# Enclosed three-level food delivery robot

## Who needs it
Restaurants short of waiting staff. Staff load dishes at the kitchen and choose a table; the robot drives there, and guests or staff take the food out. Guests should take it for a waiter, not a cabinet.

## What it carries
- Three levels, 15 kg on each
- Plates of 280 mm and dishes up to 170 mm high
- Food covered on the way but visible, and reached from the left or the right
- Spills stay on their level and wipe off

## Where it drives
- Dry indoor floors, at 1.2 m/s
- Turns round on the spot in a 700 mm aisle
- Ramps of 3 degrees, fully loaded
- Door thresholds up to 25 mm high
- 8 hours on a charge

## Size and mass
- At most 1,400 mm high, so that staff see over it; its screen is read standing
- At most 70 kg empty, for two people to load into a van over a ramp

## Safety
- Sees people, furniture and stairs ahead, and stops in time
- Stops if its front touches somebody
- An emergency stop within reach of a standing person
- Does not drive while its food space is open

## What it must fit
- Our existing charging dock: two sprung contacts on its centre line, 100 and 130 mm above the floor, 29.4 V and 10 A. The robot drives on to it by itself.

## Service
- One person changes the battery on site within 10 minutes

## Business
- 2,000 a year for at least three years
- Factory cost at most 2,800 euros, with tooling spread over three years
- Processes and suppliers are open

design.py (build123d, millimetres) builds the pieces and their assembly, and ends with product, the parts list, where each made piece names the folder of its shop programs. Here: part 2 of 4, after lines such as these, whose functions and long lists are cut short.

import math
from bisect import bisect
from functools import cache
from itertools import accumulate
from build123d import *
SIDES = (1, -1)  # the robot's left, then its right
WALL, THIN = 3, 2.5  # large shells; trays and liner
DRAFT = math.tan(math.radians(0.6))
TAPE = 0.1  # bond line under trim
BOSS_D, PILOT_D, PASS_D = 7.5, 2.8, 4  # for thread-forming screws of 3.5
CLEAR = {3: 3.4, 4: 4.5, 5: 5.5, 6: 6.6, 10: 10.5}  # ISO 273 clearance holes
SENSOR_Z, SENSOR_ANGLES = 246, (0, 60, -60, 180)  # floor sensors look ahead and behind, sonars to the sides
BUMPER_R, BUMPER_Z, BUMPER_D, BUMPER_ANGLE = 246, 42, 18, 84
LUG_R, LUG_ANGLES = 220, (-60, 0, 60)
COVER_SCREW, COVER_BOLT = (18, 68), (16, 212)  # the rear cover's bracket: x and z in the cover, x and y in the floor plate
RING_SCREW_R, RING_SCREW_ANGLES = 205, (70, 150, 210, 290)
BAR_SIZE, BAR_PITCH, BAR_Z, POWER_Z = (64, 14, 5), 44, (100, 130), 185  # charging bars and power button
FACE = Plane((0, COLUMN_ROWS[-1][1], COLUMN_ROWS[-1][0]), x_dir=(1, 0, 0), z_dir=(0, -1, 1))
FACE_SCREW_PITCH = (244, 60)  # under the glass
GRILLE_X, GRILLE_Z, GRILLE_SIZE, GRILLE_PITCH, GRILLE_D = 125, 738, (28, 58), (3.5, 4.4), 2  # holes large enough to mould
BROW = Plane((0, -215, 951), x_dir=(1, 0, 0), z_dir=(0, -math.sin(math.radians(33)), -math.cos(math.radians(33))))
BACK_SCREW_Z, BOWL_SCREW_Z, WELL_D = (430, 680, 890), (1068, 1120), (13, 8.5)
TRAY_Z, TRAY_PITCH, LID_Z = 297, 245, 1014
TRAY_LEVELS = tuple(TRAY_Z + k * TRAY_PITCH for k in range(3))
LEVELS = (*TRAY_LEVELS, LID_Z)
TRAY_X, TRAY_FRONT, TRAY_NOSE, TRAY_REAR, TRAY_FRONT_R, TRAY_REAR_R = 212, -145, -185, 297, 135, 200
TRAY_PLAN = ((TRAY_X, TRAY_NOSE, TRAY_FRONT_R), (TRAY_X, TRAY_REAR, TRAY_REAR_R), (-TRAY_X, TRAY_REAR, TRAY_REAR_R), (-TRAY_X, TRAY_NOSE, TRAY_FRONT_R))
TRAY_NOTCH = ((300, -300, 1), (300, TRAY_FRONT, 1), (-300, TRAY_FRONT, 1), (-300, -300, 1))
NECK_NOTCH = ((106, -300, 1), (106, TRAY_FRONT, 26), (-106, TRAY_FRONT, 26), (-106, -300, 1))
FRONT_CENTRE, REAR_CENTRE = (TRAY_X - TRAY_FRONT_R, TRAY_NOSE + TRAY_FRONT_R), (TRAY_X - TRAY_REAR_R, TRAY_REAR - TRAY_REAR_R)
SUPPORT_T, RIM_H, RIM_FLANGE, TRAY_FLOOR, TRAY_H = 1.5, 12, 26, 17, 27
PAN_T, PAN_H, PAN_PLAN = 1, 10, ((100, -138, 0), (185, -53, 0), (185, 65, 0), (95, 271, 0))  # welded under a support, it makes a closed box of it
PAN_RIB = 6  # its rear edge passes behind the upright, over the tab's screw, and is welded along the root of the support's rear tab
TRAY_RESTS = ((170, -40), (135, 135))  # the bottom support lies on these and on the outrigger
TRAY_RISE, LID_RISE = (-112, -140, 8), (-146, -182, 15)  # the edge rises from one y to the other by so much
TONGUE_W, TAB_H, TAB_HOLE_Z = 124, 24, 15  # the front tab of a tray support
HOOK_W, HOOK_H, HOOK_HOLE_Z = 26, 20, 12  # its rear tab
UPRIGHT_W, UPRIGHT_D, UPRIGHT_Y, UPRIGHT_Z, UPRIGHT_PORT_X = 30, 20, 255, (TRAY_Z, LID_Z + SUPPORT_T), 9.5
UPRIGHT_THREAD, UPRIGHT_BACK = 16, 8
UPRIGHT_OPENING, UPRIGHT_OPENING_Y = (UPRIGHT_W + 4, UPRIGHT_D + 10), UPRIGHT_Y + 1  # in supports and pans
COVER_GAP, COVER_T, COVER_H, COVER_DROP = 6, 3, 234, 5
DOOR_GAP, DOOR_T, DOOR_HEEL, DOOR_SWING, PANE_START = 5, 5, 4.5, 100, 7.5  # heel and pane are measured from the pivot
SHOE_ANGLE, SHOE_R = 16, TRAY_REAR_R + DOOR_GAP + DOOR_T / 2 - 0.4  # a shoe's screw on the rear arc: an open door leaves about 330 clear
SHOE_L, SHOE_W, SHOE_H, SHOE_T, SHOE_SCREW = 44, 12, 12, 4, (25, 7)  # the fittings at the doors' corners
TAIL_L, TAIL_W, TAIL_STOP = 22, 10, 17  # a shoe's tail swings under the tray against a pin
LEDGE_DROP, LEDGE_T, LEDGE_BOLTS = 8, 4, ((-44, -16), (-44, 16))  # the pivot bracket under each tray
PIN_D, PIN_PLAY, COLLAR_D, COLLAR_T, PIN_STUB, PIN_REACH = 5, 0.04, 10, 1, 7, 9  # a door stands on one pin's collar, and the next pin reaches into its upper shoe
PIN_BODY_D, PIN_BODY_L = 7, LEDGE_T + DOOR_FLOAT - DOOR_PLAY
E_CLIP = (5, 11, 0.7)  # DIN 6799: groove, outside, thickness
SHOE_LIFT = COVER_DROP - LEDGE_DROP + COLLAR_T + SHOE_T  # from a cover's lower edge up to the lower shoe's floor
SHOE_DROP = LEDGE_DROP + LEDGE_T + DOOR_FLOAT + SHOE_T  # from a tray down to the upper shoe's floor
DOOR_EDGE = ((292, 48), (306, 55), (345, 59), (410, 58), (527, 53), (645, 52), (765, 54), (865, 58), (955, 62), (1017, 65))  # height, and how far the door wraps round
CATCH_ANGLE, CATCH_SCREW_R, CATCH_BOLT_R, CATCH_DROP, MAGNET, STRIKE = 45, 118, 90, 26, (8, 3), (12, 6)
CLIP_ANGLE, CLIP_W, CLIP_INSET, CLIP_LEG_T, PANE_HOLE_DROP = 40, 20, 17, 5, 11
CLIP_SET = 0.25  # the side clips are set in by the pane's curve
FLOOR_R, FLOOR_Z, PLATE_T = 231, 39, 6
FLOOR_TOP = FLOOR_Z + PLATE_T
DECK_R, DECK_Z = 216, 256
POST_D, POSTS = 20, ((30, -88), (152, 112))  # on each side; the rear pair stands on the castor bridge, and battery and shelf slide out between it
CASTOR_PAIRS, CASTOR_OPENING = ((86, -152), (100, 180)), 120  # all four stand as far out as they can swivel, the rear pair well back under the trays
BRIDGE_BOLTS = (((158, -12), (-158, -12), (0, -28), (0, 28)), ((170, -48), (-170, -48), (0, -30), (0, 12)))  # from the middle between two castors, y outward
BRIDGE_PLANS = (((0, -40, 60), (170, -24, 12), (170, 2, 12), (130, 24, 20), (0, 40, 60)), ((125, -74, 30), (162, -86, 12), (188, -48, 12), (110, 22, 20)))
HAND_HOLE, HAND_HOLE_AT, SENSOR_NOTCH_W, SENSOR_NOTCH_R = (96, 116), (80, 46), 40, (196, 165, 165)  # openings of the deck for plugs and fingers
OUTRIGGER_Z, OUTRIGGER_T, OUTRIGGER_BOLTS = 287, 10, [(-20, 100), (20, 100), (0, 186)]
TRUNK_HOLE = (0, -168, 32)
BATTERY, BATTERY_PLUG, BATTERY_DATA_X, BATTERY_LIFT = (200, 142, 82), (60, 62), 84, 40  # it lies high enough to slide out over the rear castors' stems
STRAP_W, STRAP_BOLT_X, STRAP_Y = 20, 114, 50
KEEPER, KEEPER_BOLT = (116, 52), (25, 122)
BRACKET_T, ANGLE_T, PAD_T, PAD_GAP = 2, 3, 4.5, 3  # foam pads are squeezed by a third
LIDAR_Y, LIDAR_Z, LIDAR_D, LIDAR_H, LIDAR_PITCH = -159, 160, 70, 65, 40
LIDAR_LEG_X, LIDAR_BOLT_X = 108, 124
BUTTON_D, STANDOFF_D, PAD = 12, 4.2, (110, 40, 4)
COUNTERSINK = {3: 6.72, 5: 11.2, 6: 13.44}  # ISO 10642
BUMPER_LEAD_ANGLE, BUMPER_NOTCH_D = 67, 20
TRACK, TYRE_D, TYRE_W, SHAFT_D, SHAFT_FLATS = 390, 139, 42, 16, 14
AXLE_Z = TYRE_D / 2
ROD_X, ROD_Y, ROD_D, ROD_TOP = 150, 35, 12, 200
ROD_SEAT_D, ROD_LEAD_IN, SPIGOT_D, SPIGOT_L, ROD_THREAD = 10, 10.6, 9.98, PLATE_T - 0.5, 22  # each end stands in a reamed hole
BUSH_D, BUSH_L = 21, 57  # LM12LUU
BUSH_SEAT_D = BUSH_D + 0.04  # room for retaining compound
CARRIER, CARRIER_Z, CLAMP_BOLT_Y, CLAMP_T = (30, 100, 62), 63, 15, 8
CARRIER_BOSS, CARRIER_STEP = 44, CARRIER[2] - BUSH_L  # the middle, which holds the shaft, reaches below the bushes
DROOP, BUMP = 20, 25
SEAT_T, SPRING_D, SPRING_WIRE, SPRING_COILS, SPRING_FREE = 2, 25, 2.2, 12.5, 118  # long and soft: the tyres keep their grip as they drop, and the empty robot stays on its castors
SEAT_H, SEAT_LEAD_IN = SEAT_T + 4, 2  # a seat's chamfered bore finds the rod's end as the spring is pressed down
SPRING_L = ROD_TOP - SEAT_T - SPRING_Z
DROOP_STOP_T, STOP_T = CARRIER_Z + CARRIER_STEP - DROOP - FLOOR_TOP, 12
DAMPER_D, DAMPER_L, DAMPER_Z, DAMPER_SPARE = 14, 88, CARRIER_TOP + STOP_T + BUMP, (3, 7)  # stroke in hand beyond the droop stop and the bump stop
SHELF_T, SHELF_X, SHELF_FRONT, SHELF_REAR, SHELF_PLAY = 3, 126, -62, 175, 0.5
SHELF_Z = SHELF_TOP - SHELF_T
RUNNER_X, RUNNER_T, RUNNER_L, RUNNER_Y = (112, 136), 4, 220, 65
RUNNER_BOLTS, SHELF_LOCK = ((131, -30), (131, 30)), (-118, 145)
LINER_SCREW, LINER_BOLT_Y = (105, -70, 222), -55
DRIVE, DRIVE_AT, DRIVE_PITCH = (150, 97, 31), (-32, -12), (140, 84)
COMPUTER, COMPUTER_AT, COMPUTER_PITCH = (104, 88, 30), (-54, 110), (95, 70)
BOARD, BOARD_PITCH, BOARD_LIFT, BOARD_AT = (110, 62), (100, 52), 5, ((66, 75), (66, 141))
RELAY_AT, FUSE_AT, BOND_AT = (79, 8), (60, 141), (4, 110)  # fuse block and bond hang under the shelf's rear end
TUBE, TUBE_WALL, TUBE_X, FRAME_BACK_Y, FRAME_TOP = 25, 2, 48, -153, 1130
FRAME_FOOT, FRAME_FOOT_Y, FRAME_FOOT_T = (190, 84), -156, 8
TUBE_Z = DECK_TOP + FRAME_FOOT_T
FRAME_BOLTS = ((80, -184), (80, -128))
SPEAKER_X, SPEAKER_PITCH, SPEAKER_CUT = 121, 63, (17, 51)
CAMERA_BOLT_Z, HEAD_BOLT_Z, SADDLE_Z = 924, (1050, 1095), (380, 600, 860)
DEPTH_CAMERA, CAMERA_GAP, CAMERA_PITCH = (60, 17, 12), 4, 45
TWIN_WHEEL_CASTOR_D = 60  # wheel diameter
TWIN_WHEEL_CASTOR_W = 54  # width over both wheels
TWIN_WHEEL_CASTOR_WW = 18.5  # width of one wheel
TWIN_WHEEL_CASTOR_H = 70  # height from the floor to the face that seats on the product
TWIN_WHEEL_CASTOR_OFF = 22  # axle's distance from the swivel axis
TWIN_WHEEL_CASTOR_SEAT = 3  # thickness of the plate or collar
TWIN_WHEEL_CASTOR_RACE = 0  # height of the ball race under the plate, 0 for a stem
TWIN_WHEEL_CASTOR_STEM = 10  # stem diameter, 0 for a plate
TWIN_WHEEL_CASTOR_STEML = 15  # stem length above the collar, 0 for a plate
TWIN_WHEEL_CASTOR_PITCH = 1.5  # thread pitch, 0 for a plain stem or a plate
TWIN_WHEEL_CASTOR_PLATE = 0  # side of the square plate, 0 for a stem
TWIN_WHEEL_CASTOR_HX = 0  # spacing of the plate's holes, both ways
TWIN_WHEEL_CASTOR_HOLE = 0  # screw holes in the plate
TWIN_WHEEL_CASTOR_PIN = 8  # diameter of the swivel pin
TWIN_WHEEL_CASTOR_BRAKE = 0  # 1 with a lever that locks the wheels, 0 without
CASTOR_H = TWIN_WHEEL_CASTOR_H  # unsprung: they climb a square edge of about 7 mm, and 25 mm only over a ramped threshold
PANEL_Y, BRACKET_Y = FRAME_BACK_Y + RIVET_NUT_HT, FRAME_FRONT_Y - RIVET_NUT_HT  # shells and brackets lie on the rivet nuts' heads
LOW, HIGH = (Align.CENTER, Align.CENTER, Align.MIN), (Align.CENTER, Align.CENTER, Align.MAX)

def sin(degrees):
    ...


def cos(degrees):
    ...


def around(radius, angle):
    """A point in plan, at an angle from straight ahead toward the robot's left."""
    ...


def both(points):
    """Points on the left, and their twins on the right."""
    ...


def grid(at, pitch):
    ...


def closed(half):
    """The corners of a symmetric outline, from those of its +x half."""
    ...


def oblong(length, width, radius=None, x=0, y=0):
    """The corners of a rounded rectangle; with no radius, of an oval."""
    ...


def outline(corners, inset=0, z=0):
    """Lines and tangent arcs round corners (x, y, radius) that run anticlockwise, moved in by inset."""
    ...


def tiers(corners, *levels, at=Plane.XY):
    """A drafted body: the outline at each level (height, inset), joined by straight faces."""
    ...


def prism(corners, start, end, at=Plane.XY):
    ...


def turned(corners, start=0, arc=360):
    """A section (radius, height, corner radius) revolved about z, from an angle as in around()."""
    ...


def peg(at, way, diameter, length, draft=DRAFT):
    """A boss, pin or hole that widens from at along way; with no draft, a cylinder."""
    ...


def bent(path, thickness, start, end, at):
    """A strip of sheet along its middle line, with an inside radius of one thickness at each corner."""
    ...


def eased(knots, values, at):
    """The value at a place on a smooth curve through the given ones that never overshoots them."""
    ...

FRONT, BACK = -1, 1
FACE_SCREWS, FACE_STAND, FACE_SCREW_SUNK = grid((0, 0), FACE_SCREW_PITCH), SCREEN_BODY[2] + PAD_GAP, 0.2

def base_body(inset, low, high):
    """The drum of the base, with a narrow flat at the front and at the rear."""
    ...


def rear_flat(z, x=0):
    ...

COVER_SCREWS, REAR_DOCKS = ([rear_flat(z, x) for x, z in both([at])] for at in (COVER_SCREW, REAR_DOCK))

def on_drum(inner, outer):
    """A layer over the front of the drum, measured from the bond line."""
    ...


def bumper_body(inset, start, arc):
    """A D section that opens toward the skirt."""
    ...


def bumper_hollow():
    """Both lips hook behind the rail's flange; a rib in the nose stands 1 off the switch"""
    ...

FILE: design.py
def make_bumper():
    with BuildPart() as bumper:
        add(bumper_body(0, -BUMPER_ANGLE, 2 * BUMPER_ANGLE))
        add(bumper_hollow(), mode=Mode.SUBTRACT)
        add(base_body(-TAPE, 0, 80), mode=Mode.SUBTRACT)
    return bumper.part


CAP_PLAN = oblong(26, BUMPER_D + 2, 5, 0, BUMPER_Z + 1)


def make_bumper_cap():
    """Drawn at the front of the base, and turned to each end of the bumper."""
    with BuildPart() as cap:
        add(tiers(CAP_PLAN, (230, -0.2), (BUMPER_R + BUMPER_D / 2, 0.3), at=Plane.XZ))
        fillet(cap.edges().group_by(Axis.Y)[0], 4.5)
        add(tiers(CAP_PLAN, (230, 1.8), (BUMPER_R + BUMPER_D / 2 - 4, 2.2), (BUMPER_R + BUMPER_D / 2 - 2, 4), at=Plane.XZ), mode=Mode.SUBTRACT)
        add(on_drum(0, 30), mode=Mode.INTERSECT)
    return cap.part


# Trays and lid, each from the underside of its steel support

def on_front_arc(radius, angle):
    return FRONT_CENTRE[0] + radius * cos(angle), FRONT_CENTRE[1] - radius * sin(angle)


SIDE_CLIPS = [Pos(side * REAR_CENTRE[0], REAR_CENTRE[1]) * Rot(0, 0, 90 - side * (90 - CLIP_ANGLE)) * Pos(TRAY_REAR_R - CLIP_SET, 0) for side in SIDES]
CLIP_PLACES = (SIDE_CLIPS[0], Pos(0, TRAY_REAR) * Rot(0, 0, 90), SIDE_CLIPS[1])  # x points out of the tray's edge
TRAY_SCREWS = [*(tuple((place * Pos(-CLIP_INSET, 0)).position)[:2] for place in CLIP_PLACES), *both([on_front_arc(CATCH_SCREW_R, CATCH_ANGLE)])]


def tray_body(notch, *levels):
    return tiers(TRAY_PLAN, *levels).cut(tiers(notch, *((z, -inset) for z, inset in levels)))


def under_crest(rise, drop):
    """All below the top edge, which rises toward the column."""
    start, end, height = rise
    top = TRAY_H - drop
    return prism([(-250, -5, 0), (350, -5, 0), (350, top, 0), (start, top, 50 + drop), (end, top + height, 25 - drop), (-250, top + height, 0)], -250, 250, Plane.YZ)


def rim(notch):
    with BuildPart() as ring:
        add(tray_body(notch, (0, 0.2), (RIM_H, 0)))
        add(tray_body(notch, (SUPPORT_T + WALL, THIN + 0.3), (RIM_H, THIN)), mode=Mode.SUBTRACT)
        add(tray_body(notch, (0, THIN + 0.3), (SUPPORT_T, THIN + 0.4)), mode=Mode.SUBTRACT)
        add(tray_body(TRAY_NOTCH, (0, RIM_FLANGE), (RIM_H, RIM_FLANGE - 0.3)), mode=Mode.SUBTRACT)
        with Locations((0, TRAY_FRONT, 0)):
            Box(TONGUE_W + 2, 20, SUPPORT_T, align=LOW, mode=Mode.SUBTRACT)
        add([peg((x, y, 0), (0, 0, 1), PASS_D, 8) for x, y in TRAY_SCREWS], mode=Mode.SUBTRACT)
    return ring.part


def make_tray_rim():
    return rim(TRAY_NOTCH)


def make_lid_rim():
    return rim(NECK_NOTCH)


def tray_ribs(low, high):
    """Stiffening ribs under a tray or the lid"""
    across = [oblong(length, 1.2, 0, 0, y) for y, length in ((-70, 340), (10, 350), (110, 350), (190, 290))]
    along = [oblong(1.2, length, 0, side * x, y) for side in SIDES for x, y, length in ((45, 70, 360), (130, 55, 320))]
    return [tiers(rib, (low, 0), (high + 1, -(high + 1 - low) * DRAFT)) for rib in across + along]


def make_tray():
    collar = oblong(UPRIGHT_W + 2, UPRIGHT_D + 2, 3, 0, UPRIGHT_Y)
    with BuildPart() as hollow:
        add(tray_body(TRAY_NOTCH, (RIM_H, THIN), (40, THIN + 0.5)))
        add(under_crest(TRAY_RISE, THIN), mode=Mode.INTERSECT)
        add(tray_body(TRAY_NOTCH, (TRAY_FLOOR - THIN, 10), (TRAY_FLOOR + 2, 5.6), (40, 5)), mode=Mode.SUBTRACT)
    with BuildPart() as tray:
        add(tray_body(TRAY_NOTCH, (RIM_H, 0), (40, 0.5)))
        add(under_crest(TRAY_RISE, 0), mode=Mode.INTERSECT)
        add([tray_body(TRAY_NOTCH, (TRAY_FLOOR, 11), (TRAY_FLOOR + 3, 8), (40, 7.4)), hollow.part], mode=Mode.SUBTRACT)
        add(tray_ribs(SUPPORT_T, TRAY_FLOOR - THIN))
        add(tiers(collar, (TRAY_FLOOR - 1, -THIN), (TRAY_H, -2)))
        add(tiers(collar, (0, -0.3), (TRAY_H, 0)), mode=Mode.SUBTRACT)
        add([peg((x, y, SUPPORT_T + WALL), (0, 0, 1), BOSS_D, TRAY_FLOOR - SUPPORT_T - WALL - 0.2) for x, y in TRAY_SCREWS])
        add([peg((x, y, SUPPORT_T + WALL), (0, 0, 1), PILOT_D, 10, -DRAFT) for x, y in TRAY_SCREWS], mode=Mode.SUBTRACT)
    return tray.part


def make_lid():
    with BuildPart() as lid:
        add(tray_body(NECK_NOTCH, (RIM_H, 0), (50, 0.7)))
        add(under_crest(LID_RISE, 0), mode=Mode.INTERSECT)
        add(tray_body(NECK_NOTCH, (RIM_H, THIN), (50, THIN + 0.7)) & under_crest(LID_RISE, THIN), mode=Mode.SUBTRACT)
        add(tray_ribs(TRAY_FLOOR, TRAY_H - THIN))
        add([peg((x, y, SUPPORT_T + WALL), (0, 0, 1), BOSS_D, 40) & under_crest(LID_RISE, 1) for x, y in TRAY_SCREWS])
        add([peg((x, y, SUPPORT_T + WALL), (0, 0, 1), PILOT_D, 18, -DRAFT) for x, y in TRAY_SCREWS], mode=Mode.SUBTRACT)
    return lid.part


def upright_section():
    """An extruded box with a thick back and two screw ports at the core size of M5"""
    with BuildSketch() as section:
        RectangleRounded(UPRIGHT_W, UPRIGHT_D, 2)
        with Locations((0, UPRIGHT_D / 2 - UPRIGHT_BACK)):
            RectangleRounded(10, UPRIGHT_D - UPRIGHT_BACK - THIN, 1, align=(Align.CENTER, Align.MAX), mode=Mode.SUBTRACT)
        with GridLocations(2 * UPRIGHT_PORT_X + 0.5, 12.4, 2, 2):
            RectangleRounded(5.5, 3.2, 1, mode=Mode.SUBTRACT)
        with GridLocations(2 * UPRIGHT_PORT_X, 1, 2, 1):
            Circle(2.1, mode=Mode.SUBTRACT)
    return section.sketch


def make_rear_upright():
    low, high = UPRIGHT_Z
    with BuildPart() as upright:
        extrude(upright_section(), amount=high - low)
        with GridLocations(2 * UPRIGHT_PORT_X, 1, 2, 1):
            Cylinder(2.5, UPRIGHT_THREAD, align=LOW, mode=Mode.SUBTRACT)
        with Locations([Location((0, UPRIGHT_D / 2, level - HOOK_HOLE_Z - low), (90, 0, 0)) for level in LEVELS[1:]]):
            Cylinder(2.5, UPRIGHT_D, mode=Mode.SUBTRACT)
    return upright.part


# Clear covers, each from its lower edge

def cover_band(gap, thickness):
    with BuildSketch() as band:
        add(Face(outline(TRAY_PLAN, -gap - thickness)))
        add(Face(outline(TRAY_PLAN, -gap)), mode=Mode.SUBTRACT)
    return band.sketch


def shoe_height(level):
    """From a cover's lower edge to the floor of the upper shoe."""
    return LEVELS[level + 1] - SHOE_DROP - LEVELS[level] + COVER_DROP


HINGES = {side: Pos(side * REAR_CENTRE[0], REAR_CENTRE[1]) * Rot(0, 0, side * SHOE_ANGLE) * Pos(side * SHOE_R, SHOE_SCREW[0]) for side in SIDES}  # at the pivots; a shut door's shoe runs along -y


def past_pivot(along):
    """The plane that touches the left covers so far behind the pivot: x runs rearward, y up."""
    angle = SHOE_ANGLE + math.degrees(math.atan2(SHOE_SCREW[0] + along, SHOE_R))
    return Plane((REAR_CENTRE[0] + SHOE_R * cos(angle), REAR_CENTRE[1] + SHOE_R * sin(angle), 0), x_dir=(-sin(angle), cos(angle), 0), z_dir=(cos(angle), sin(angle), 0))


def corner_notch(along, z, way, up):
    """All of a left cover beyond a corner, rearward or forward and up or down."""
    return prism(oblong(100, 300, 1, 50 * way, z + 150 * up), -40, 20, past_pivot(along))


def rear_pane(level):
    edge = past_pivot(PANE_START).offset(30).origin
    notches = [corner_notch(TAIL_L + 2, SHOE_LIFT + 1.5, -1, -1), corner_notch(TAIL_L + 2, shoe_height(level) - 6, -1, 1)]  # for the shoes' tails, and to lift the pane out
    with BuildPart() as pane:
        with BuildSketch():
            add(cover_band(COVER_GAP, COVER_T))
            add(Face(outline(closed([(*REAR_CENTRE, 0), (edge.X, edge.Y, 0), (edge.X, 400, 0)]))), mode=Mode.INTERSECT)
        extrude(amount=COVER_H)
        add(notches + [notch.mirror(Plane.YZ) for notch in notches], mode=Mode.SUBTRACT)
        with Locations([place * Location((COVER_GAP, 0, COVER_H - PANE_HOLE_DROP), (0, 90, 0)) for place in CLIP_PLACES]):
            Cylinder(2, 4 * COVER_T, mode=Mode.SUBTRACT)
    return pane.part


def make_rear_pane():
    return rear_pane(0)


def make_upper_rear_pane():
    return rear_pane(2)


def door_edge(level):
    """Heights on a door, and the angle at which it ends there: its edge follows the column."""
    return [(COVER_H * k / 12, eased(*zip(*DOOR_EDGE), TRAY_LEVELS[level] - COVER_DROP + COVER_H * k / 12)) for k in range(13)]


DOOR_R = TRAY_FRONT_R + DOOR_GAP


def door(level, side):
    inner, outer, heel, top = DOOR_R, DOOR_R + DOOR_T, past_pivot(DOOR_HEEL).offset(100).origin, shoe_height(level)
    with BuildPart() as leaf:
        with BuildSketch():
            add(cover_band(DOOR_GAP, DOOR_T))
            Polygon(REAR_CENTRE, FRONT_CENTRE, on_front_arc(250, 70), (300, -100), (heel.X, heel.Y), align=None, mode=Mode.INTERSECT)
        extrude(amount=COVER_H)
        add(Solid.make_loft([Wire.make_polygon([(*on_front_arc(r, a), z) for r, a in ((inner - 8, angle), (inner - 8, 75), (outer + 8, 75), (outer + 8, angle))]) for z, angle in door_edge(level)]), mode=Mode.SUBTRACT)
        across = leaf.edges().filter_by(lambda edge: abs(edge.length - DOOR_T) < 0.1 and edge.center().Y < FRONT_CENTRE[1] - 50).sort_by(Axis.Z)
        fillet([across[0], across[-1]], 4)
        for z, up in ((SHOE_LIFT, 1), (top, -1)):  # each shoe's floor, boss and screw
            add(corner_notch(-SHOE_L - 2, z, 1, -up), mode=Mode.SUBTRACT)
            add(corner_notch(-SHOE_W / 2 - 0.8, z + up * (SHOE_H + 0.8), 1, -up), mode=Mode.SUBTRACT)
            with Locations(past_pivot(-SHOE_SCREW[0])), Locations((0, z + up * SHOE_SCREW[1])):
                Cylinder(1.8, 2 * DOOR_T, mode=Mode.SUBTRACT)
        add(peg((*on_front_arc(inner - 5, CATCH_ANGLE), top + SHOE_DROP - CATCH_DROP), (cos(CATCH_ANGLE), -sin(CATCH_ANGLE), 0), CLEAR[4], 20, 0), mode=Mode.SUBTRACT)
        if side < 0:
            mirror(about=Plane.YZ, mode=Mode.REPLACE)
    return leaf.part


def make_lower_left_door():
    return door(0, 1)


def make_lower_right_door():
    return door(0, -1)


def make_middle_left_door():
    return door(1, 1)


def make_middle_right_door():
    return door(1, -1)


def make_upper_left_door():
    return door(2, 1)


def make_upper_right_door():
    return door(2, -1)


# Fittings of the covers

def clip(channel, leg):
    """A short length of profile under a tray: its channel takes the pane above, its leg is screwed to the pane below."""
    back, inside, outside, floor = -CLIP_INSET - 8, COVER_GAP, COVER_GAP + COVER_T + 0.7, -COVER_DROP - WALL
    corners = [(inside, 0, 0.5), (back, 0, 0.5), (back, -WALL, 0.5), (inside - CLIP_LEG_T, -WALL, 1)]
    corners += [(inside - CLIP_LEG_T, -leg - 7, 0.5), (inside, -leg - 7, 0.5)] if leg else [(inside - CLIP_LEG_T, floor, 0.5)]
    corners += [(inside, floor, 0.5)] if leg and channel else []
    corners += [(outside + 2, floor, 0.5), (outside + 2, -1, 0.5), (outside, -1, 0.5), (outside, -COVER_DROP, 0), (inside, -COVER_DROP, 0)] if channel else []
    with BuildPart() as holder:
        add(prism(corners, -CLIP_W / 2, CLIP_W / 2, Plane.XZ))
        with Locations((-CLIP_INSET, 0)):
            Hole(PASS_D / 2, WALL)
        if leg:
            with Locations(Location((inside, 0, -leg), (0, 90, 0))):
                Hole(1.5, CLIP_LEG_T)
    return holder.part


MIDDLE_LEG, TOP_LEG = (pitch + COVER_DROP - COVER_H + PANE_HOLE_DROP for pitch in (TRAY_PITCH, LID_Z - TRAY_LEVELS[-1]))


def make_bottom_pane_clip():
    return clip(True, 0)


def make_middle_pane_clip():
    return clip(True, MIDDLE_LEG)


def make_top_pane_clip():
    return clip(False, TOP_LEG)


SHOE_DRAFT, SHOE_BORE = math.tan(math.radians(1)), PIN_D + 0.2


def make_pivot_shoe(drilled=True):
    """It turns about z; the door's edge stands in its channel on z = 0 and runs along +x."""
    half, tip = SHOE_W / 2, DOOR_T / 2 + 2.8
    plan = [(SHOE_L, -tip, 1), (SHOE_L, tip, 1), (32, half, 40), (-half, half, half - 0.2), (-half, -half, half - 0.2), (32, -half, 40)]
    channel = tiers(oblong(SHOE_L, DOOR_T + 1.2, 0.6, half + SHOE_L / 2), (0, 0), (SHOE_H, -0.3))  # the leaf's curve takes 0.9 of its width
    with BuildPart() as shoe:
        add(tiers(plan, (-SHOE_T, 0), (SHOE_H, (SHOE_H + SHOE_T) * SHOE_DRAFT)))
        add(tiers(oblong(TAIL_L + 4, TAIL_W, 4, 2 - TAIL_L / 2), (-SHOE_T, 0), (0, 2 * SHOE_T * SHOE_DRAFT)))
        add([channel.fillet(0.3, channel.edges().group_by(Axis.Z)[0]), peg((0, 0, -SHOE_T), (0, 0, 1), 3.6, SHOE_H + SHOE_T, 2 * SHOE_DRAFT)], mode=Mode.SUBTRACT)
        if drilled:
            add([peg((0, 0, -SHOE_T), (0, 0, 1), SHOE_BORE, SHOE_H + SHOE_T, 0), peg((SHOE_SCREW[0], -half, SHOE_SCREW[1]), (0, 1, 0), 3, SHOE_W, 0)], mode=Mode.SUBTRACT)
    return shoe.part


LEDGE_PINS = [(0, 0), tuple(Vector(TAIL_STOP, (TAIL_W + PIN_D) / 2).rotate(Axis.Z, 90 + DOOR_SWING))[:2]]  # pivot, stop
PIN_SEATS = (PIN_BODY_D, PIN_D - 0.04)  # the pivot pin drops in; the stop pin is pressed
GROOVE_Z, GROOVE_W = -LEDGE_T - 0.15, E_CLIP[2] + 0.05


def pivot_pin(reach):
    """Its collar lies on the bracket at z = 0, and a clip under the bracket keeps it there."""
    with BuildPart() as pin:
        with Locations((0, 0, COLLAR_T + PIN_STUB)):
            Cylinder((PIN_D - PIN_PLAY) / 2, PIN_STUB + COLLAR_T + PIN_BODY_L + reach, align=HIGH)
        Cylinder((PIN_BODY_D - PIN_PLAY) / 2, PIN_BODY_L, align=HIGH)
        chamfer([rims.sort_by(SortBy.RADIUS)[-1] for rims in pin.edges().filter_by(GeomType.CIRCLE).group_by(Axis.Z) if abs(rims[0].center().Z) > 0.1], 0.5)
        Cylinder(COLLAR_D / 2, COLLAR_T, align=LOW)
        add(turned(oblong(2, GROOVE_W, 0, E_CLIP[0] / 2 + 1, GROOVE_Z - GROOVE_W / 2)), mode=Mode.SUBTRACT)
    return pin.part


def make_pivot_pin():
    return pivot_pin(PIN_REACH)


def make_end_pivot_pin():
    return pivot_pin(0)


def make_left_pivot_bracket():
    """About the pivot."""
    with BuildPart() as bracket:
        add(prism([(7, -8, 6), (7, 7, 6), (-32, 25, 8), (-53, 25, 8), (-53, -25, 8), (-16, -25, 8)], 0, LEDGE_T))
        for at, seat in zip(LEDGE_PINS, PIN_SEATS):
            with Locations(at):
                Hole(seat / 2)
        with Locations([Location((x, y, 0), (180, 0, 0)) for x, y in LEDGE_BOLTS]):
            CounterSinkHole(CLEAR[5] / 2, COUNTERSINK[5] / 2, counter_sink_angle=90)
    return bracket.part


def make_right_pivot_bracket():
    with BuildPart() as bracket:
        add(make_left_pivot_bracket())
        mirror(about=Plane.YZ, mode=Mode.REPLACE)
    return bracket.part


CATCH_R = math.sqrt(DOOR_R ** 2 - STRIKE[0] ** 2 / 4) - STRIKE[1] - MAGNET[1]  # the face that the magnet clings to


def make_door_catch():
    """Along x from the centre of the tray's front corner."""
    leg = CATCH_R - ANGLE_T / 2
    with BuildPart() as catch:
        add(bent([(CATCH_BOLT_R - 7, -ANGLE_T / 2), (leg, -ANGLE_T / 2), (leg, -CATCH_DROP - 7)], ANGLE_T, -7, 7, Plane.XZ))
        fillet(catch.edges().filter_by(Axis.X).group_by(Axis.Z)[0], 5)
        extrude(holes((PASS_D, [(CATCH_SCREW_R, 0)]), (CLEAR[4], [(CATCH_BOLT_R, 0)])), amount=-ANGLE_T, mode=Mode.SUBTRACT)
    return catch.part


def make_door_strike():
    return sleeve(STRIKE[0], 4, STRIKE[1])


# Steel of the chassis

def holes(*groups):
    """Circles for a sketch: each group is a diameter and its places."""
    return [Pos(*at) * Face(Wire.make_circle(diameter / 2)) for diameter, places in groups for at in places]


CASTORS = both(CASTOR_PAIRS[:1]) + both(CASTOR_PAIRS[1:])
RODS = both([(ROD_X, -ROD_Y), (ROD_X, ROD_Y)])
BRIDGE_PLACES = [(u, y + v * math.copysign(1, y)) for (_, y), bolts in zip(CASTOR_PAIRS, BRIDGE_BOLTS) for u, v in bolts]
FRONT_POSTS, REAR_POSTS = both(POSTS[:1]), both(POSTS[1:])
LINER_BOLTS = both([(LINER_SCREW[0], LINER_BOLT_Y)])
LEDGE_NUTS, CATCH_NUTS = both([tuple((HINGES[1] * Pos(*at)).position)[:2] for at in LEDGE_BOLTS]), both([on_front_arc(CATCH_BOLT_R, CATCH_ANGLE)])
STRAP_BOLTS = grid((0, 0), (2 * STRAP_BOLT_X, 2 * STRAP_Y))
LUGS = [around(LUG_R, angle) for angle in LUG_ANGLES]
RING_SCREWS = [around(RING_SCREW_R, angle) for angle in RING_SCREW_ANGLES]
LAMP_X, LAMP_L, LAMP_PLUG_Y = 116, 84, 30
LIDAR_BOLT_Y, LIDAR_HOLES = -146, grid((0, LIDAR_Y), (LIDAR_PITCH, LIDAR_PITCH))
RELAY_BOLTS, FUSE_BOLTS = ([(x + side * 24, y) for side in SIDES] for x, y in (RELAY_AT, FUSE_AT))
UNIT_BOLTS = grid(DRIVE_AT, DRIVE_PITCH) + grid(COMPUTER_AT, COMPUTER_PITCH) + RELAY_BOLTS
SHELF_NUTS = [*UNIT_BOLTS, *FUSE_BOLTS, BOND_AT]
BOARD_BOLTS = [at for middle in BOARD_AT for at in grid(middle, BOARD_PITCH)]
SPEAKER_BOLTS = grid((0, 0), (2 * SPEAKER_X, SPEAKER_PITCH)) + both([(26, 0)])


def make_floor_plate():
    with BuildPart() as plate:
        with BuildSketch() as plan:
            Circle(FLOOR_R)
            with Locations(both([((TRACK - TYRE_W) / 2 + 36, 0)])):
                RectangleRounded(80, TYRE_D + 3, 6, mode=Mode.SUBTRACT)
            with Locations(both([(ROD_X + 14, 0)])):  # the shaft clamps sink in here, and are undone from below
                RectangleRounded(66, CARRIER_BOSS + 4, 4, mode=Mode.SUBTRACT)
            with Locations([Location(at, math.degrees(math.atan2(at[1], at[0]))) for at in CASTORS]):
                Rectangle(CASTOR_OPENING, 80, align=(Align.MIN, Align.CENTER), mode=Mode.SUBTRACT)
            add(holes((CASTOR_OPENING, CASTORS), (BUMPER_NOTCH_D, [around(FLOOR_R, BUMPER_LEAD_ANGLE)])), mode=Mode.SUBTRACT)
            fillet(plan.vertices().filter_by(lambda v: math.hypot(v.X, v.Y) > FLOOR_R - 0.01), 2)
            add(holes((CLEAR[6], FRONT_POSTS), (6, BRIDGE_PLACES), (5, STRAP_BOLTS), (4, both([COVER_BOLT])), (CLEAR[4], LUGS), (14, both([(LAMP_X, LAMP_PLUG_Y)]))), mode=Mode.SUBTRACT)
        extrude(amount=PLATE_T)
        with Locations([(x, y, PLATE_T) for x, y in RODS]):
            CounterSinkHole(ROD_SEAT_D / 2, ROD_LEAD_IN / 2, counter_sink_angle=90)
    return plate.part


def make_upper_deck():
    with BuildPart() as plate:
        with BuildSketch():
            Circle(DECK_R)
            for angle, radius in zip(SENSOR_ANGLES, SENSOR_NOTCH_R):
                with Locations(Location(around(DECK_R, angle), angle)):
                    RectangleRounded(SENSOR_NOTCH_W, 2 * (DECK_R - radius), 8, mode=Mode.SUBTRACT)
            with Locations(HAND_HOLE_AT):
                RectangleRounded(*HAND_HOLE, 20, mode=Mode.SUBTRACT)
            add(holes((CLEAR[6], both(POSTS)), (4, RING_SCREWS), (CLEAR[4], LINER_BOLTS), (5, both(TRAY_RESTS)), (6, OUTRIGGER_BOLTS + both(FRAME_BOLTS)), (TRUNK_HOLE[2], [TRUNK_HOLE[:2]])), mode=Mode.SUBTRACT)
        extrude(amount=PLATE_T)
    return plate.part


BRIDGE_TOP, END_THREAD = CASTOR_H + PLATE_T, 14


def pillar(diameter, length, thread=END_THREAD, spigot=0):
    """Tapped M6 at both ends, which are turned down to spigots if these have a length."""
    with BuildPart() as bar:
        Cylinder((SPIGOT_D if spigot else diameter) / 2, length, align=LOW)
        chamfer(bar.edges().filter_by(GeomType.CIRCLE), 0.5)
        if spigot:
            with Locations((0, 0, spigot)):
                Cylinder(diameter / 2, length - 2 * spigot, align=LOW)
            chamfer(bar.edges().filter_by(GeomType.CIRCLE).group_by(SortBy.RADIUS)[-1], 0.1)
        with Locations(Pos(0, 0, length), Rot(180, 0, 0)):
            Cylinder(3, thread, align=HIGH, mode=Mode.SUBTRACT)
            Cylinder(2.5, thread + 3, align=HIGH, mode=Mode.SUBTRACT)
    return bar.part


def make_deck_post():
    return pillar(POST_D, DECK_Z - FLOOR_TOP)

def make_rear_post():
    return pillar(POST_D, DECK_Z - BRIDGE_TOP)


def make_guide_rod():
    return pillar(ROD_D, ROD_TOP - FLOOR_TOP + 2 * SPIGOT_L, ROD_THREAD, SPIGOT_L)  # h6 shafting for LM12 ball bushes


LIDAR_BOLTS = both([(LIDAR_BOLT_X, CASTOR_PAIRS[0][1] - LIDAR_BOLT_Y)])  # in the front bridge
KEEPER_BOLTS, POST_BOLTS = (both([(x, y - CASTOR_PAIRS[1][1])]) for x, y in (KEEPER_BOLT, POSTS[1]))  # in the rear bridge


def castor_bridge(end, *more_holes):
    with BuildPart() as plate:
        with BuildSketch():
            add(Face(outline(closed(BRIDGE_PLANS[end]))))
            add(holes((CLEAR[10], both([(CASTOR_PAIRS[end][0], 0)])), (CLEAR[6], BRIDGE_BOLTS[end]), *more_holes), mode=Mode.SUBTRACT)
        extrude(amount=PLATE_T)
    return plate.part


def make_front_castor_bridge():
    return castor_bridge(0, (4, LIDAR_BOLTS))


def make_rear_castor_bridge():
    return castor_bridge(1, (5, KEEPER_BOLTS), (CLEAR[6], POST_BOLTS))


SLOT_W, SLOT_DEPTH = SHAFT_D + 0.1, AXLE_Z + SHAFT_FLATS / 2 - CARRIER_Z


def make_wheel_carrier():
    with BuildPart() as carrier:
        Box(*CARRIER, align=LOW)
        with GridLocations(1, CARRIER_BOSS + CARRIER[1], 1, 2):
            Box(*CARRIER[:2], CARRIER_STEP, align=LOW, mode=Mode.SUBTRACT)
        with GridLocations(1, 2 * ROD_Y, 1, 2):
            Cylinder(BUSH_SEAT_D / 2, CARRIER[2], align=LOW, mode=Mode.SUBTRACT)
        chamfer(carrier.edges().filter_by(GeomType.CIRCLE).group_by(Axis.Z)[0], 0.5)
        Box(CARRIER[0], SLOT_W, SLOT_DEPTH, align=LOW, mode=Mode.SUBTRACT)
        with GridLocations(1, 2 * CLAMP_BOLT_Y, 1, 2):
            Cylinder(2.5, END_THREAD, align=LOW, mode=Mode.SUBTRACT)
            Cylinder(2.1, END_THREAD + 3, align=LOW, mode=Mode.SUBTRACT)
        with Locations((0, 0, CARRIER[2])):  # for the damper's rod
            Cylinder(2, 10, align=HIGH, mode=Mode.SUBTRACT)
            Cylinder(1.65, 13, align=HIGH, mode=Mode.SUBTRACT)
    return carrier.part


def make_shaft_clamp():
    with BuildPart() as plate:
        with BuildSketch():
            RectangleRounded(CARRIER[0] - 2, 2 * CLAMP_BOLT_Y + 15, 4)
            with GridLocations(1, 2 * CLAMP_BOLT_Y, 1, 2):
                Circle(CLEAR[5] / 2, mode=Mode.SUBTRACT)
        extrude(amount=CLAMP_T)
    return plate.part


def make_top_plate():
    inboard = SHELF_X - 3 - ROD_X  # it laps over the shelf's edge
    with BuildPart() as plate:
        with BuildSketch():
            with Locations(((inboard + 16) / 2, 0)):
                RectangleRounded(16 - inboard, 2 * ROD_Y + 26, 8)
            add(holes((DAMPER_D, [(0, 0)]), (CLEAR[4], [(x - ROD_X, y) for x, y in RUNNER_BOLTS])), mode=Mode.SUBTRACT)
        extrude(amount=PLATE_T)
        with Locations([Location((0, side * ROD_Y, 0), (180, 0, 0)) for side in SIDES]):
            CounterSinkHole(ROD_SEAT_D / 2, ROD_LEAD_IN / 2, counter_sink_angle=90)
    return plate.part


def make_spring_seat():
    bore, spigot, flange = ROD_D / 2 + 0.3, SPRING_D / 2 - SPRING_WIRE - 0.2, BUSH_D / 2 + 2.5
    land = SEAT_H - SEAT_LEAD_IN
    with BuildPart() as seat:
        with BuildSketch(Plane.XZ):
            Polygon((bore + land * DRAFT, 0), (flange, 0), (flange, SEAT_T), (spigot, SEAT_T), (spigot - 0.3, SEAT_H), (bore + SEAT_LEAD_IN, SEAT_H), (bore, land), align=None)
        revolve(axis=Axis.Z)
    return seat.part


def sleeve(outer, bore, length):
    with BuildPart() as ring:
        with BuildSketch():
            Circle(outer / 2)
            Circle(bore / 2, mode=Mode.SUBTRACT)
        extrude(amount=length)
    return ring.part


def make_wheel_spring():
    return sleeve(SPRING_D, SPRING_D - 2 * SPRING_WIRE, SPRING_L)


DROOP_STOP, BUMP_STOP = (21, ROD_D + 1), (15, 5)


def make_droop_stop():
    return sleeve(*DROOP_STOP, DROOP_STOP_T)


def make_bump_stop():
    return sleeve(*BUMP_STOP, STOP_T)


def make_battery_tray():
    """Open at the rear; the pack stops on its front lip."""
    lip, half = BATTERY[1] / 2 + BRACKET_T / 2, BRACKET_T / 2
    with BuildPart() as tray:
        add(bent([(-lip, 20), (-lip, half), (BATTERY[1] / 2 - 2, half)], BRACKET_T, 5 - BATTERY[0] / 2, BATTERY[0] / 2 - 5, Plane.YZ))
        with BuildSketch():
            with GridLocations(1, 2 * STRAP_Y, 1, 2):
                RectangleRounded(2 * STRAP_BOLT_X + 18, STRAP_W, 4)
            add(holes((CLEAR[5], STRAP_BOLTS)), mode=Mode.SUBTRACT)
        extrude(amount=BRACKET_T)
    return tray.part


def make_battery_keeper():
    """It stands on the rear bridge, and its foam pad presses the pack forward."""
    half, leg = ANGLE_T / 2, BATTERY[1] / 2 + PAD_GAP + ANGLE_T / 2
    with BuildPart() as keeper:
        add(bent([(leg, KEEPER[1]), (leg, half), (KEEPER_BOLT[1] + 12, half)], ANGLE_T, -KEEPER[0] / 2, KEEPER[0] / 2, Plane.YZ))
        with Locations(both([KEEPER_BOLT])):
            Hole(CLEAR[5] / 2)
    return keeper.part


def make_cover_bracket():
    """It stands on the floor plate, with its leg against the inside of the rear cover."""
    half, reach = ANGLE_T / 2, COVER_SCREW[0] + 10
    leg = [(rear_flat(FLOOR_TOP + z).origin.Y - WALL - half, z) for z in (half, COVER_SCREW[1] + 9 - FLOOR_TOP)]
    with BuildPart() as bracket:
        add(bent([(COVER_BOLT[1] - 8, half), *leg], ANGLE_T, -reach, reach, Plane.YZ))
        with Locations(both([COVER_BOLT])):
            Hole(CLEAR[4] / 2)
        add([peg(at.origin - (0, 0, FLOOR_TOP), -at.z_dir, CLINCH[4][0], 10, 0) for at in COVER_SCREWS], mode=Mode.SUBTRACT)
    return bracket.part


def hat(leg_x, foot_x, height, width, y=0):
    half = [(foot_x, BRACKET_T / 2), (leg_x, BRACKET_T / 2), (leg_x, height - BRACKET_T / 2)]
    return bent([*half, *((-x, z) for x, z in half[::-1])], BRACKET_T, -y - width / 2, -y + width / 2, Plane.XZ)


def make_battery_strap():
    with BuildPart() as strap:
        add(hat(BATTERY[0] / 2 + 0.5 + BRACKET_T / 2, STRAP_BOLT_X + 9, BATTERY[2] + 0.5 + BRACKET_T, STRAP_W))
        with Locations(both([(STRAP_BOLT_X, 0)])):
            Hole(CLEAR[5] / 2)
    return strap.part


def make_foam_pad():
    with BuildPart() as pad:
        with BuildSketch():
            RectangleRounded(*PAD)
        extrude(amount=PAD_T)
    return pad.part


def make_lidar_bracket():
    height = LIDAR_Z - BRIDGE_TOP
    with BuildPart() as bracket:
        add(hat(LIDAR_LEG_X, LIDAR_BOLT_X + 8, height, 36, LIDAR_BOLT_Y))
        with BuildSketch(Plane.XY.offset(height)):
            with Locations((0, LIDAR_Y)):
                RectangleRounded(LIDAR_PITCH + 18, LIDAR_PITCH + 18, 8)
        extrude(amount=-BRACKET_T)
        extrude(holes((CLEAR[3], LIDAR_HOLES), (CLEAR[4], both([(LIDAR_BOLT_X, LIDAR_BOLT_Y)]))), amount=height, mode=Mode.SUBTRACT)
    return bracket.part


def make_electronics_shelf():
    with BuildPart() as shelf:
        with BuildSketch():
            with Locations((0, (SHELF_FRONT + SHELF_REAR) / 2)):
                RectangleRounded(2 * SHELF_X, SHELF_REAR - SHELF_FRONT, 6)
            add(holes((CLINCH[4][0], SHELF_NUTS), (CLINCH[5][0], [SHELF_LOCK]), (STANDOFF_D, BOARD_BOLTS)), mode=Mode.SUBTRACT)
        extrude(amount=SHELF_T)
    return shelf.part


RUNNER_TAPS, RUNNER_LOCKS = ([(abs(x), end * (y - RUNNER_Y)) for x, y in places for end in SIDES] for places in (RUNNER_BOLTS, [SHELF_LOCK]))


def make_shelf_runner():
    """A rebated profile that hangs under a top plate, at z = 0; it fits either side."""
    (inner, outer), edge, seat = RUNNER_X, SHELF_X + SHELF_PLAY, SHELF_Z - ROD_TOP
    with BuildPart() as runner:
        add(prism([(inner, seat - RUNNER_T, 0.5), (outer, seat - RUNNER_T, 0.5), (outer, 0, 0.5), (edge, 0, 0.5), (edge, seat, 0.4), (inner, seat, 0.5)], -RUNNER_L / 2, RUNNER_L / 2, Plane.XZ))
        extrude(holes((4, RUNNER_TAPS), (CLEAR[5], RUNNER_LOCKS)), amount=seat - RUNNER_T, mode=Mode.SUBTRACT)
    return runner.part


def make_liner_bracket():
    """It hangs under the deck, at z = 0, with its face toward the liner at y = 0."""
    half, reach, drop = ANGLE_T / 2, LINER_BOLT_Y - LINER_SCREW[1], DECK_Z - LINER_SCREW[2]
    with BuildPart() as bracket:
        add(bent([(half, -drop - 7), (half, -half), (reach + 8, -half)], ANGLE_T, -9, 9, Plane.YZ))
        with Locations((0, reach)):
            Hole(CLINCH[4][0] / 2, ANGLE_T)
        with Locations(Location((0, half, -drop), (90, 0, 0))):
            Hole(CLEAR[4] / 2, ANGLE_T)
    return bracket.part


def make_outrigger():
    """It carries the rear upright, which stands behind the base."""
    with BuildPart() as arm:
        with BuildSketch():
            add(Face(outline(closed([(38, OUTRIGGER_BOLTS[0][1] - 16, 10), (22, UPRIGHT_Y + UPRIGHT_D / 2 - 0.5, 4)]))))
        extrude(amount=OUTRIGGER_T)
        with Locations([(x, y, OUTRIGGER_T) for x, y in OUTRIGGER_BOLTS]):
            CounterSinkHole(CLEAR[6] / 2, COUNTERSINK[6] / 2, counter_sink_angle=90)
        with Locations(both([(UPRIGHT_PORT_X, UPRIGHT_Y)])):
            Hole(CLEAR[5] / 2)
    return arm.part


def make_frame_foot():
    with BuildPart() as plate:
        with BuildSketch():
            with Locations((0, FRAME_FOOT_Y)):
                RectangleRounded(*FRAME_FOOT, 12)
            add(holes((CLEAR[6], both(FRAME_BOLTS))), mode=Mode.SUBTRACT)
            with Locations((0, TRUNK_HOLE[1] - 20)):
                SlotCenterToCenter(40, TRUNK_HOLE[2] + 12, rotation=90, mode=Mode.SUBTRACT)
        extrude(amount=FRAME_FOOT_T)
    return plate.part


def make_frame_gusset():
    with BuildPart() as plate:
        with BuildSketch():
            Polygon((0, 0), (17, 0), (17, 6), (5, 35), (0, 35), align=None)
        extrude(amount=PLATE_T)
    return plate.part


RIVET_PLACES = [*((z, FRONT) for z in (GRILLE_Z, CAMERA_BOLT_Z, *HEAD_BOLT_Z)), *((z, BACK) for z in BACK_SCREW_Z + BOWL_SCREW_Z)]


def tube_holes():
    """Height, wall and diameter. A tray's screw goes in through the front wall and clamps the back wall alone."""
    return [*((level + TAB_HOLE_Z, side, d) for level in LEVELS for side, d in ((FRONT, 11), (BACK, CLEAR[5]))), *((z, side, 6) for z, side in RIVET_PLACES)]


def make_frame_tube():
    with BuildPart() as tube:
        with BuildSketch():
            RectangleRounded(TUBE, TUBE, TUBE_WALL + 1)
            RectangleRounded(TUBE - 2 * TUBE_WALL, TUBE - 2 * TUBE_WALL, 1, mode=Mode.SUBTRACT)
        extrude(amount=FRAME_TOP - TUBE_Z)
        add([peg((0, side * TUBE / 2, z - TUBE_Z), (0, -side, 0), d, TUBE / 2, 0) for z, side, d in tube_holes()], mode=Mode.SUBTRACT)
    return tube.part


def make_tray_support():
    half, hook, inset = SUPPORT_T / 2, UPRIGHT_Y + UPRIGHT_D / 2 + SUPPORT_T / 2, THIN + 0.8
    with BuildPart() as support:
        with BuildSketch():
            add(Face(outline(TRAY_PLAN, inset)))
            add(Face(outline(TRAY_NOTCH, -inset)), mode=Mode.SUBTRACT)
            with Locations((0, UPRIGHT_OPENING_Y)):
                RectangleRounded(*UPRIGHT_OPENING, 1, mode=Mode.SUBTRACT)
            add(holes((PASS_D, TRAY_SCREWS), (CLINCH[4][0], CATCH_NUTS), (CLINCH[5][0], LEDGE_NUTS)), mode=Mode.SUBTRACT)
        extrude(amount=SUPPORT_T)
        add(bent([(FRAME_BACK_Y + half, TAB_H), (FRAME_BACK_Y + half, half), (TRAY_FRONT + 10, half)], SUPPORT_T, -TONGUE_W / 2, TONGUE_W / 2, Plane.YZ))
        add(bent([(hook, -HOOK_H), (hook, half), (hook + 8, half)], SUPPORT_T, -HOOK_W / 2, HOOK_W / 2, Plane.YZ))
        with Locations([Location((side * TUBE_X, FRAME_BACK_Y + half, TAB_HOLE_Z), (90, 0, 0)) for side in SIDES]):
            Hole(CLINCH[5][0] / 2, SUPPORT_T)
        with Locations(Location((0, hook, -HOOK_HOLE_Z), (90, 0, 0))):
            Hole(CLEAR[5] / 2, SUPPORT_T)
    return support.part


def make_tray_pan():
    """A shallow dish with eight folded edges. The opening for the upright runs through the rear bend."""
    corners, (width, depth) = [Vector(x, y) for x, y, _ in closed(PAN_PLAN)], UPRIGHT_OPENING
    with BuildPart() as pan:
        extrude(Face(outline(closed(PAN_PLAN), 2.5 * PAN_T)), amount=PAN_T, dir=(0, 0, 1))
        for start, end in zip(corners, corners[1:] + corners[:1]):
            way = (end - start).normalized()
            add(bent([(PAN_T / 2, PAN_H), (PAN_T / 2, PAN_T / 2), (3 * PAN_T, PAN_T / 2)], PAN_T, 2.5, (end - start).length - 2.5, Plane(start, x_dir=(-way.Y, way.X, 0), z_dir=way)))
        with BuildSketch(), Locations((0, UPRIGHT_OPENING_Y + depth / 2)):
            RectangleRounded(width, 2 * depth, 3)
        extrude(amount=2 * PAN_T, mode=Mode.SUBTRACT)
        with BuildSketch(Plane.XZ.offset(-PAN_PLAN[-1][1])):
            RectangleRounded(width, 2 * (PAN_H - PAN_RIB), 1.5)
        extrude(amount=2 * PAN_T, mode=Mode.SUBTRACT)
    return pan.part


def make_speaker_plate():
    with BuildPart() as plate:
        with BuildSketch():
            RectangleRounded(2 * SPEAKER_X + SPEAKER_CUT[0] + 7, SPEAKER_PITCH + 11, 5)
            with Locations(both([(SPEAKER_X, 0)])):
                SlotOverall(*SPEAKER_CUT[::-1], rotation=90, mode=Mode.SUBTRACT)
            add(holes((CLINCH[3][0], SPEAKER_BOLTS), (CLEAR[4], both([(TUBE_X, 0)]))), mode=Mode.SUBTRACT)
        extrude(amount=BRACKET_T)
    return plate.part


def leaning_bracket(bolt_z, seat, reach, width):
    """A plate across the front of both tubes, at y = 0, with a flange whose middle lies in the seat's plane."""
    seat = Plane(seat.origin - Vector(0, BRACKET_Y, bolt_z), seat.x_dir, seat.z_dir)
    knee, end = seat.origin + seat.y_dir * ((-BRACKET_T / 2 - seat.origin.Y) / seat.y_dir.Y), seat.origin + seat.y_dir * reach
    with BuildPart() as bracket:
        add(bent([(knee.Y, 0), (knee.Y, knee.Z), (end.Y, end.Z)], BRACKET_T, -width / 2, width / 2, Plane.YZ))
        with BuildSketch(Plane.XZ):
            RectangleRounded(TONGUE_W, 22, 4)
        extrude(amount=BRACKET_T)
        with Locations(Plane.XZ), Locations(both([(TUBE_X, 0)])):
            Hole(CLEAR[4] / 2, 2 * BRACKET_T)
    return bracket.part, seat


def make_camera_bracket():
    blank, seat = leaning_bracket(CAMERA_BOLT_Z, BROW.offset(-CAMERA_GAP - DEPTH_CAMERA[2] - BRACKET_T / 2), 8, DEPTH_CAMERA[0])
    with BuildPart() as bracket:
        add(blank)
        with Locations(seat), GridLocations(CAMERA_PITCH, 1, 2, 1):
            Hole(CLEAR[3] / 2, BRACKET_T)
    return bracket.part


def make_head_bracket():
    low, high = HEAD_BOLT_Z
    blank, seat = leaning_bracket(low, FACE.offset(-FACE_STAND - BRACKET_T / 2), 50, TONGUE_W)
    with BuildPart() as bracket:
        add(blank)
        with BuildSketch(seat):
            RectangleRounded(FACE_SCREW_PITCH[0] + 16, FACE_SCREW_PITCH[1] + 16, 8)
        extrude(amount=BRACKET_T / 2, both=True)
        with Locations(seat):
            with Locations((0, -25)):  # the screen's plug
                Hole(17, BRACKET_T)
            with Locations(FACE_SCREWS):
                Hole(CLINCH[3][0] / 2, BRACKET_T)
        with Locations(Plane.XZ), Locations(both([(TUBE_X, high - low)])):
            Hole(CLEAR[4] / 2, 2 * BRACKET_T)
    return bracket.part


def make_charging_bar():
    with BuildPart() as bar:
        with BuildSketch():
            SlotOverall(*BAR_SIZE[:2])
            with GridLocations(BAR_PITCH / 2, 1, 3, 1):
                Circle(2, mode=Mode.SUBTRACT)
        extrude(amount=BAR_SIZE[2])
    return bar.part


BOARD_T = 1.6


def bare_board():
    with BuildPart() as board:
        with BuildSketch():
            Rectangle(*BOARD)
            with GridLocations(*BOARD_PITCH, 2, 2):
                Circle(1.6, mode=Mode.SUBTRACT)
        extrude(amount=BOARD_T)
    return board.part


def make_power_board():
    return bare_board()


def make_motion_board():
    return bare_board()



def make_hub_motor_stator():
    """The fixed shaft with its two flats and the wound core; z points outboard from the middle of the wheel."""
    shoulder = ROD_X + CARRIER[0] / 2 - TRACK / 2
    with BuildPart() as stator:
        with Locations((0, 0, TYRE_W / 2 - 4)):
            Cylinder(SHAFT_D / 2, TYRE_W / 2 - 2 - shoulder + CARRIER[0], align=HIGH)
        Cylinder(48, 22)
        with Locations([(0, side * (SHAFT_FLATS / 2 + 2), shoulder) for side in SIDES]):
            Box(SHAFT_D, 4, 40, align=HIGH, mode=Mode.SUBTRACT)
    return stator.part


def make_hub_motor_rotor():
    with BuildPart() as rotor:
        Cylinder(56, TYRE_W)
        Cylinder(48.6, 23, mode=Mode.SUBTRACT)
        with Locations((0, 0, TYRE_W / 2 - 3.8)):
            Cylinder(SHAFT_D / 2 + 0.03, TYRE_W, align=HIGH, mode=Mode.SUBTRACT)
        with Locations((0, 0, TYRE_W / 2)), PolarLocations(34, 6):
            Cylinder(10, 8, mode=Mode.SUBTRACT)
    return rotor.part


def make_tyre():
    with BuildPart() as tyre:
        Cylinder(TYRE_D / 2, TYRE_W)
        fillet(tyre.edges().filter_by(GeomType.CIRCLE), 11)
        Cylinder(56, TYRE_W, mode=Mode.SUBTRACT)
    return tyre.part


def make_ball_bush():
    with BuildPart() as bush:
        Cylinder(BUSH_D / 2, BUSH_L, align=LOW)
        chamfer(bush.edges().filter_by(GeomType.CIRCLE), 0.4)
        Hole(ROD_D / 2 + 0.02)
    return bush.part


def make_damper_body():
    with BuildPart() as body:
        Cylinder(DAMPER_D / 2, DAMPER_L, align=LOW)
        with BuildSketch(Plane.XY.offset(ROD_TOP + PLATE_T - DAMPER_Z)):  # its collar seats on the top plate
            RegularPolygon(9.5, 6, major_radius=False)
        extrude(amount=6)
        Cylinder(2.03, DAMPER_L - 10, align=LOW, mode=Mode.SUBTRACT)
    return body.part


def make_damper_rod():
    with BuildPart() as rod:
        with Locations((0, 0, -8)):
            Cylinder(2, STOP_T + BUMP + DROOP + 20, align=LOW)
    return rod.part


def make_twin_wheel_castor_mount():
    down = (Align.CENTER, Align.CENTER, Align.MAX)
    with BuildPart() as mount:
        if TWIN_WHEEL_CASTOR_PLATE:
            Box(TWIN_WHEEL_CASTOR_PLATE, TWIN_WHEEL_CASTOR_PLATE, TWIN_WHEEL_CASTOR_SEAT, align=down)
            fillet(mount.edges().filter_by(Axis.Z), 4)
            with GridLocations(TWIN_WHEEL_CASTOR_HX, TWIN_WHEEL_CASTOR_HX, 2, 2):
                Cylinder(TWIN_WHEEL_CASTOR_HOLE / 2, 3 * TWIN_WHEEL_CASTOR_SEAT, mode=Mode.SUBTRACT)
            Cylinder(TWIN_WHEEL_CASTOR_PLATE * 0.36, TWIN_WHEEL_CASTOR_SEAT + TWIN_WHEEL_CASTOR_RACE, align=down)  # ball race
        else:
            Cylinder(TWIN_WHEEL_CASTOR_STEM / 2, TWIN_WHEEL_CASTOR_STEML, align=(Align.CENTER, Align.CENTER, Align.MIN))
            chamfer(mount.edges().sort_by(Axis.Z)[-1], 1)
            if TWIN_WHEEL_CASTOR_PITCH:  # hexagon for the spanner
                with BuildSketch():
                    RegularPolygon(TWIN_WHEEL_CASTOR_STEM * 0.8, 6, major_radius=False)
                extrude(amount=-TWIN_WHEEL_CASTOR_SEAT)
            else:
                Cylinder(TWIN_WHEEL_CASTOR_STEM * 0.75, TWIN_WHEEL_CASTOR_SEAT, align=down)
                with Locations((0, 0, TWIN_WHEEL_CASTOR_STEML * 0.7)):  # groove of the spring ring
                    Torus(TWIN_WHEEL_CASTOR_STEM / 2 + 0.4, 1, mode=Mode.SUBTRACT)
        Cylinder(TWIN_WHEEL_CASTOR_PIN / 2, TWIN_WHEEL_CASTOR_SEAT + TWIN_WHEEL_CASTOR_RACE + TWIN_WHEEL_CASTOR_D * 0.45, align=down)
    return mount.part


def make_twin_wheel_castor_hood():
    axle = TWIN_WHEEL_CASTOR_D / 2 - TWIN_WHEEL_CASTOR_H
    gap = TWIN_WHEEL_CASTOR_W - 2 * TWIN_WHEEL_CASTOR_WW
    with BuildPart() as hood:
        with BuildSketch(Plane.XZ):
            with Locations((TWIN_WHEEL_CASTOR_OFF, axle)):
                Circle(TWIN_WHEEL_CASTOR_D / 2 + 3)
                Rectangle(3 * TWIN_WHEEL_CASTOR_D, 3 * TWIN_WHEEL_CASTOR_D, rotation=35, align=(Align.CENTER, Align.MAX), mode=Mode.SUBTRACT)
        extrude(amount=TWIN_WHEEL_CASTOR_W / 2 - 0.5, both=True)
        fillet(hood.edges().filter_by(GeomType.CIRCLE), 1.5)
        with Locations((0, 0, -TWIN_WHEEL_CASTOR_SEAT - TWIN_WHEEL_CASTOR_RACE - 0.2)):  # the boss that turns on the pin
            Cylinder(gap / 2 + 1.5, TWIN_WHEEL_CASTOR_D * 0.5, align=(Align.CENTER, Align.CENTER, Align.MAX))
        if TWIN_WHEEL_CASTOR_BRAKE:
            with Locations((TWIN_WHEEL_CASTOR_OFF + TWIN_WHEEL_CASTOR_D * 0.39, 0, axle + TWIN_WHEEL_CASTOR_D * 0.42)):
                Box(TWIN_WHEEL_CASTOR_D * 0.26, TWIN_WHEEL_CASTOR_W * 0.5, 3.5)
        with Locations(Location((TWIN_WHEEL_CASTOR_OFF, 0, axle), (90, 0, 0))):
            Cylinder(TWIN_WHEEL_CASTOR_D * 0.3, gap)
        for s in (-1, 1):  # room for the wheels
            with Locations(Location((TWIN_WHEEL_CASTOR_OFF, s * (TWIN_WHEEL_CASTOR_W + gap) / 4, axle), (90, 0, 0))):
                Cylinder(TWIN_WHEEL_CASTOR_D / 2 + 1, TWIN_WHEEL_CASTOR_WW, mode=Mode.SUBTRACT)
        with Locations(Location((TWIN_WHEEL_CASTOR_OFF, 0, axle), (90, 0, 0))):
            Cylinder(3, TWIN_WHEEL_CASTOR_W - 8)  # steel axle
        Cylinder(TWIN_WHEEL_CASTOR_PIN / 2 + 0.1, 2 * (TWIN_WHEEL_CASTOR_SEAT + TWIN_WHEEL_CASTOR_RACE + TWIN_WHEEL_CASTOR_D * 0.45 + 0.2), mode=Mode.SUBTRACT)
    return hood.part


def twin_wheel_castor_helper(side):
    with BuildPart() as wheel:
        with Locations(Location((TWIN_WHEEL_CASTOR_OFF, side * (TWIN_WHEEL_CASTOR_W - TWIN_WHEEL_CASTOR_WW + 0.3) / 2, TWIN_WHEEL_CASTOR_D / 2 - TWIN_WHEEL_CASTOR_H), (90, 0, 0))):
            Cylinder(TWIN_WHEEL_CASTOR_D / 2, TWIN_WHEEL_CASTOR_WW - 0.3)
            fillet(wheel.edges().filter_by(GeomType.CIRCLE), 2.5)
        with Locations(Location((TWIN_WHEEL_CASTOR_OFF, side * TWIN_WHEEL_CASTOR_W / 2, TWIN_WHEEL_CASTOR_D / 2 - TWIN_WHEEL_CASTOR_H), (90, 0, 0))):
            Cylinder(TWIN_WHEEL_CASTOR_D * 0.36, 3, mode=Mode.SUBTRACT)  # the disc lies in from the tread
        with Locations(Location((TWIN_WHEEL_CASTOR_OFF, side * (TWIN_WHEEL_CASTOR_W / 2 - 1.5), TWIN_WHEEL_CASTOR_D / 2 - TWIN_WHEEL_CASTOR_H), (90, 0, 0))):
            Cylinder(TWIN_WHEEL_CASTOR_D * 0.12, 3)  # hub, level with the tread
        with Locations(Location((TWIN_WHEEL_CASTOR_OFF, 0, TWIN_WHEEL_CASTOR_D / 2 - TWIN_WHEEL_CASTOR_H), (90, 0, 0))):
            Cylinder(3.1, TWIN_WHEEL_CASTOR_W - 7.8, mode=Mode.SUBTRACT)
    return wheel.part


def make_twin_wheel_castor_left_wheel():
    return twin_wheel_castor_helper(1)


def make_twin_wheel_castor_right_wheel():
    return twin_wheel_castor_helper(-1)


def make_battery():
    with BuildPart() as pack:
        Box(*BATTERY, align=LOW)
        fillet(pack.edges(), 4)
        with Locations(both([(BATTERY_PLUG[0], BATTERY[1] / 2, BATTERY_PLUG[1])])):  # XT60 plugs in their sockets: load and charge
            Box(16, 24, 8)
        with Locations((BATTERY_DATA_X, BATTERY[1] / 2, BATTERY_PLUG[1])):  # CAN plug
            Box(10, 24, 8)
        with BuildSketch(Plane.XY.offset(BATTERY_PLUG[1])), Locations((0, BATTERY[1] / 2)):  # handle
            RectangleRounded(94, 64, 14)
            RectangleRounded(82, 52, 8, mode=Mode.SUBTRACT)
        extrude(amount=5, both=True)
    return pack.part
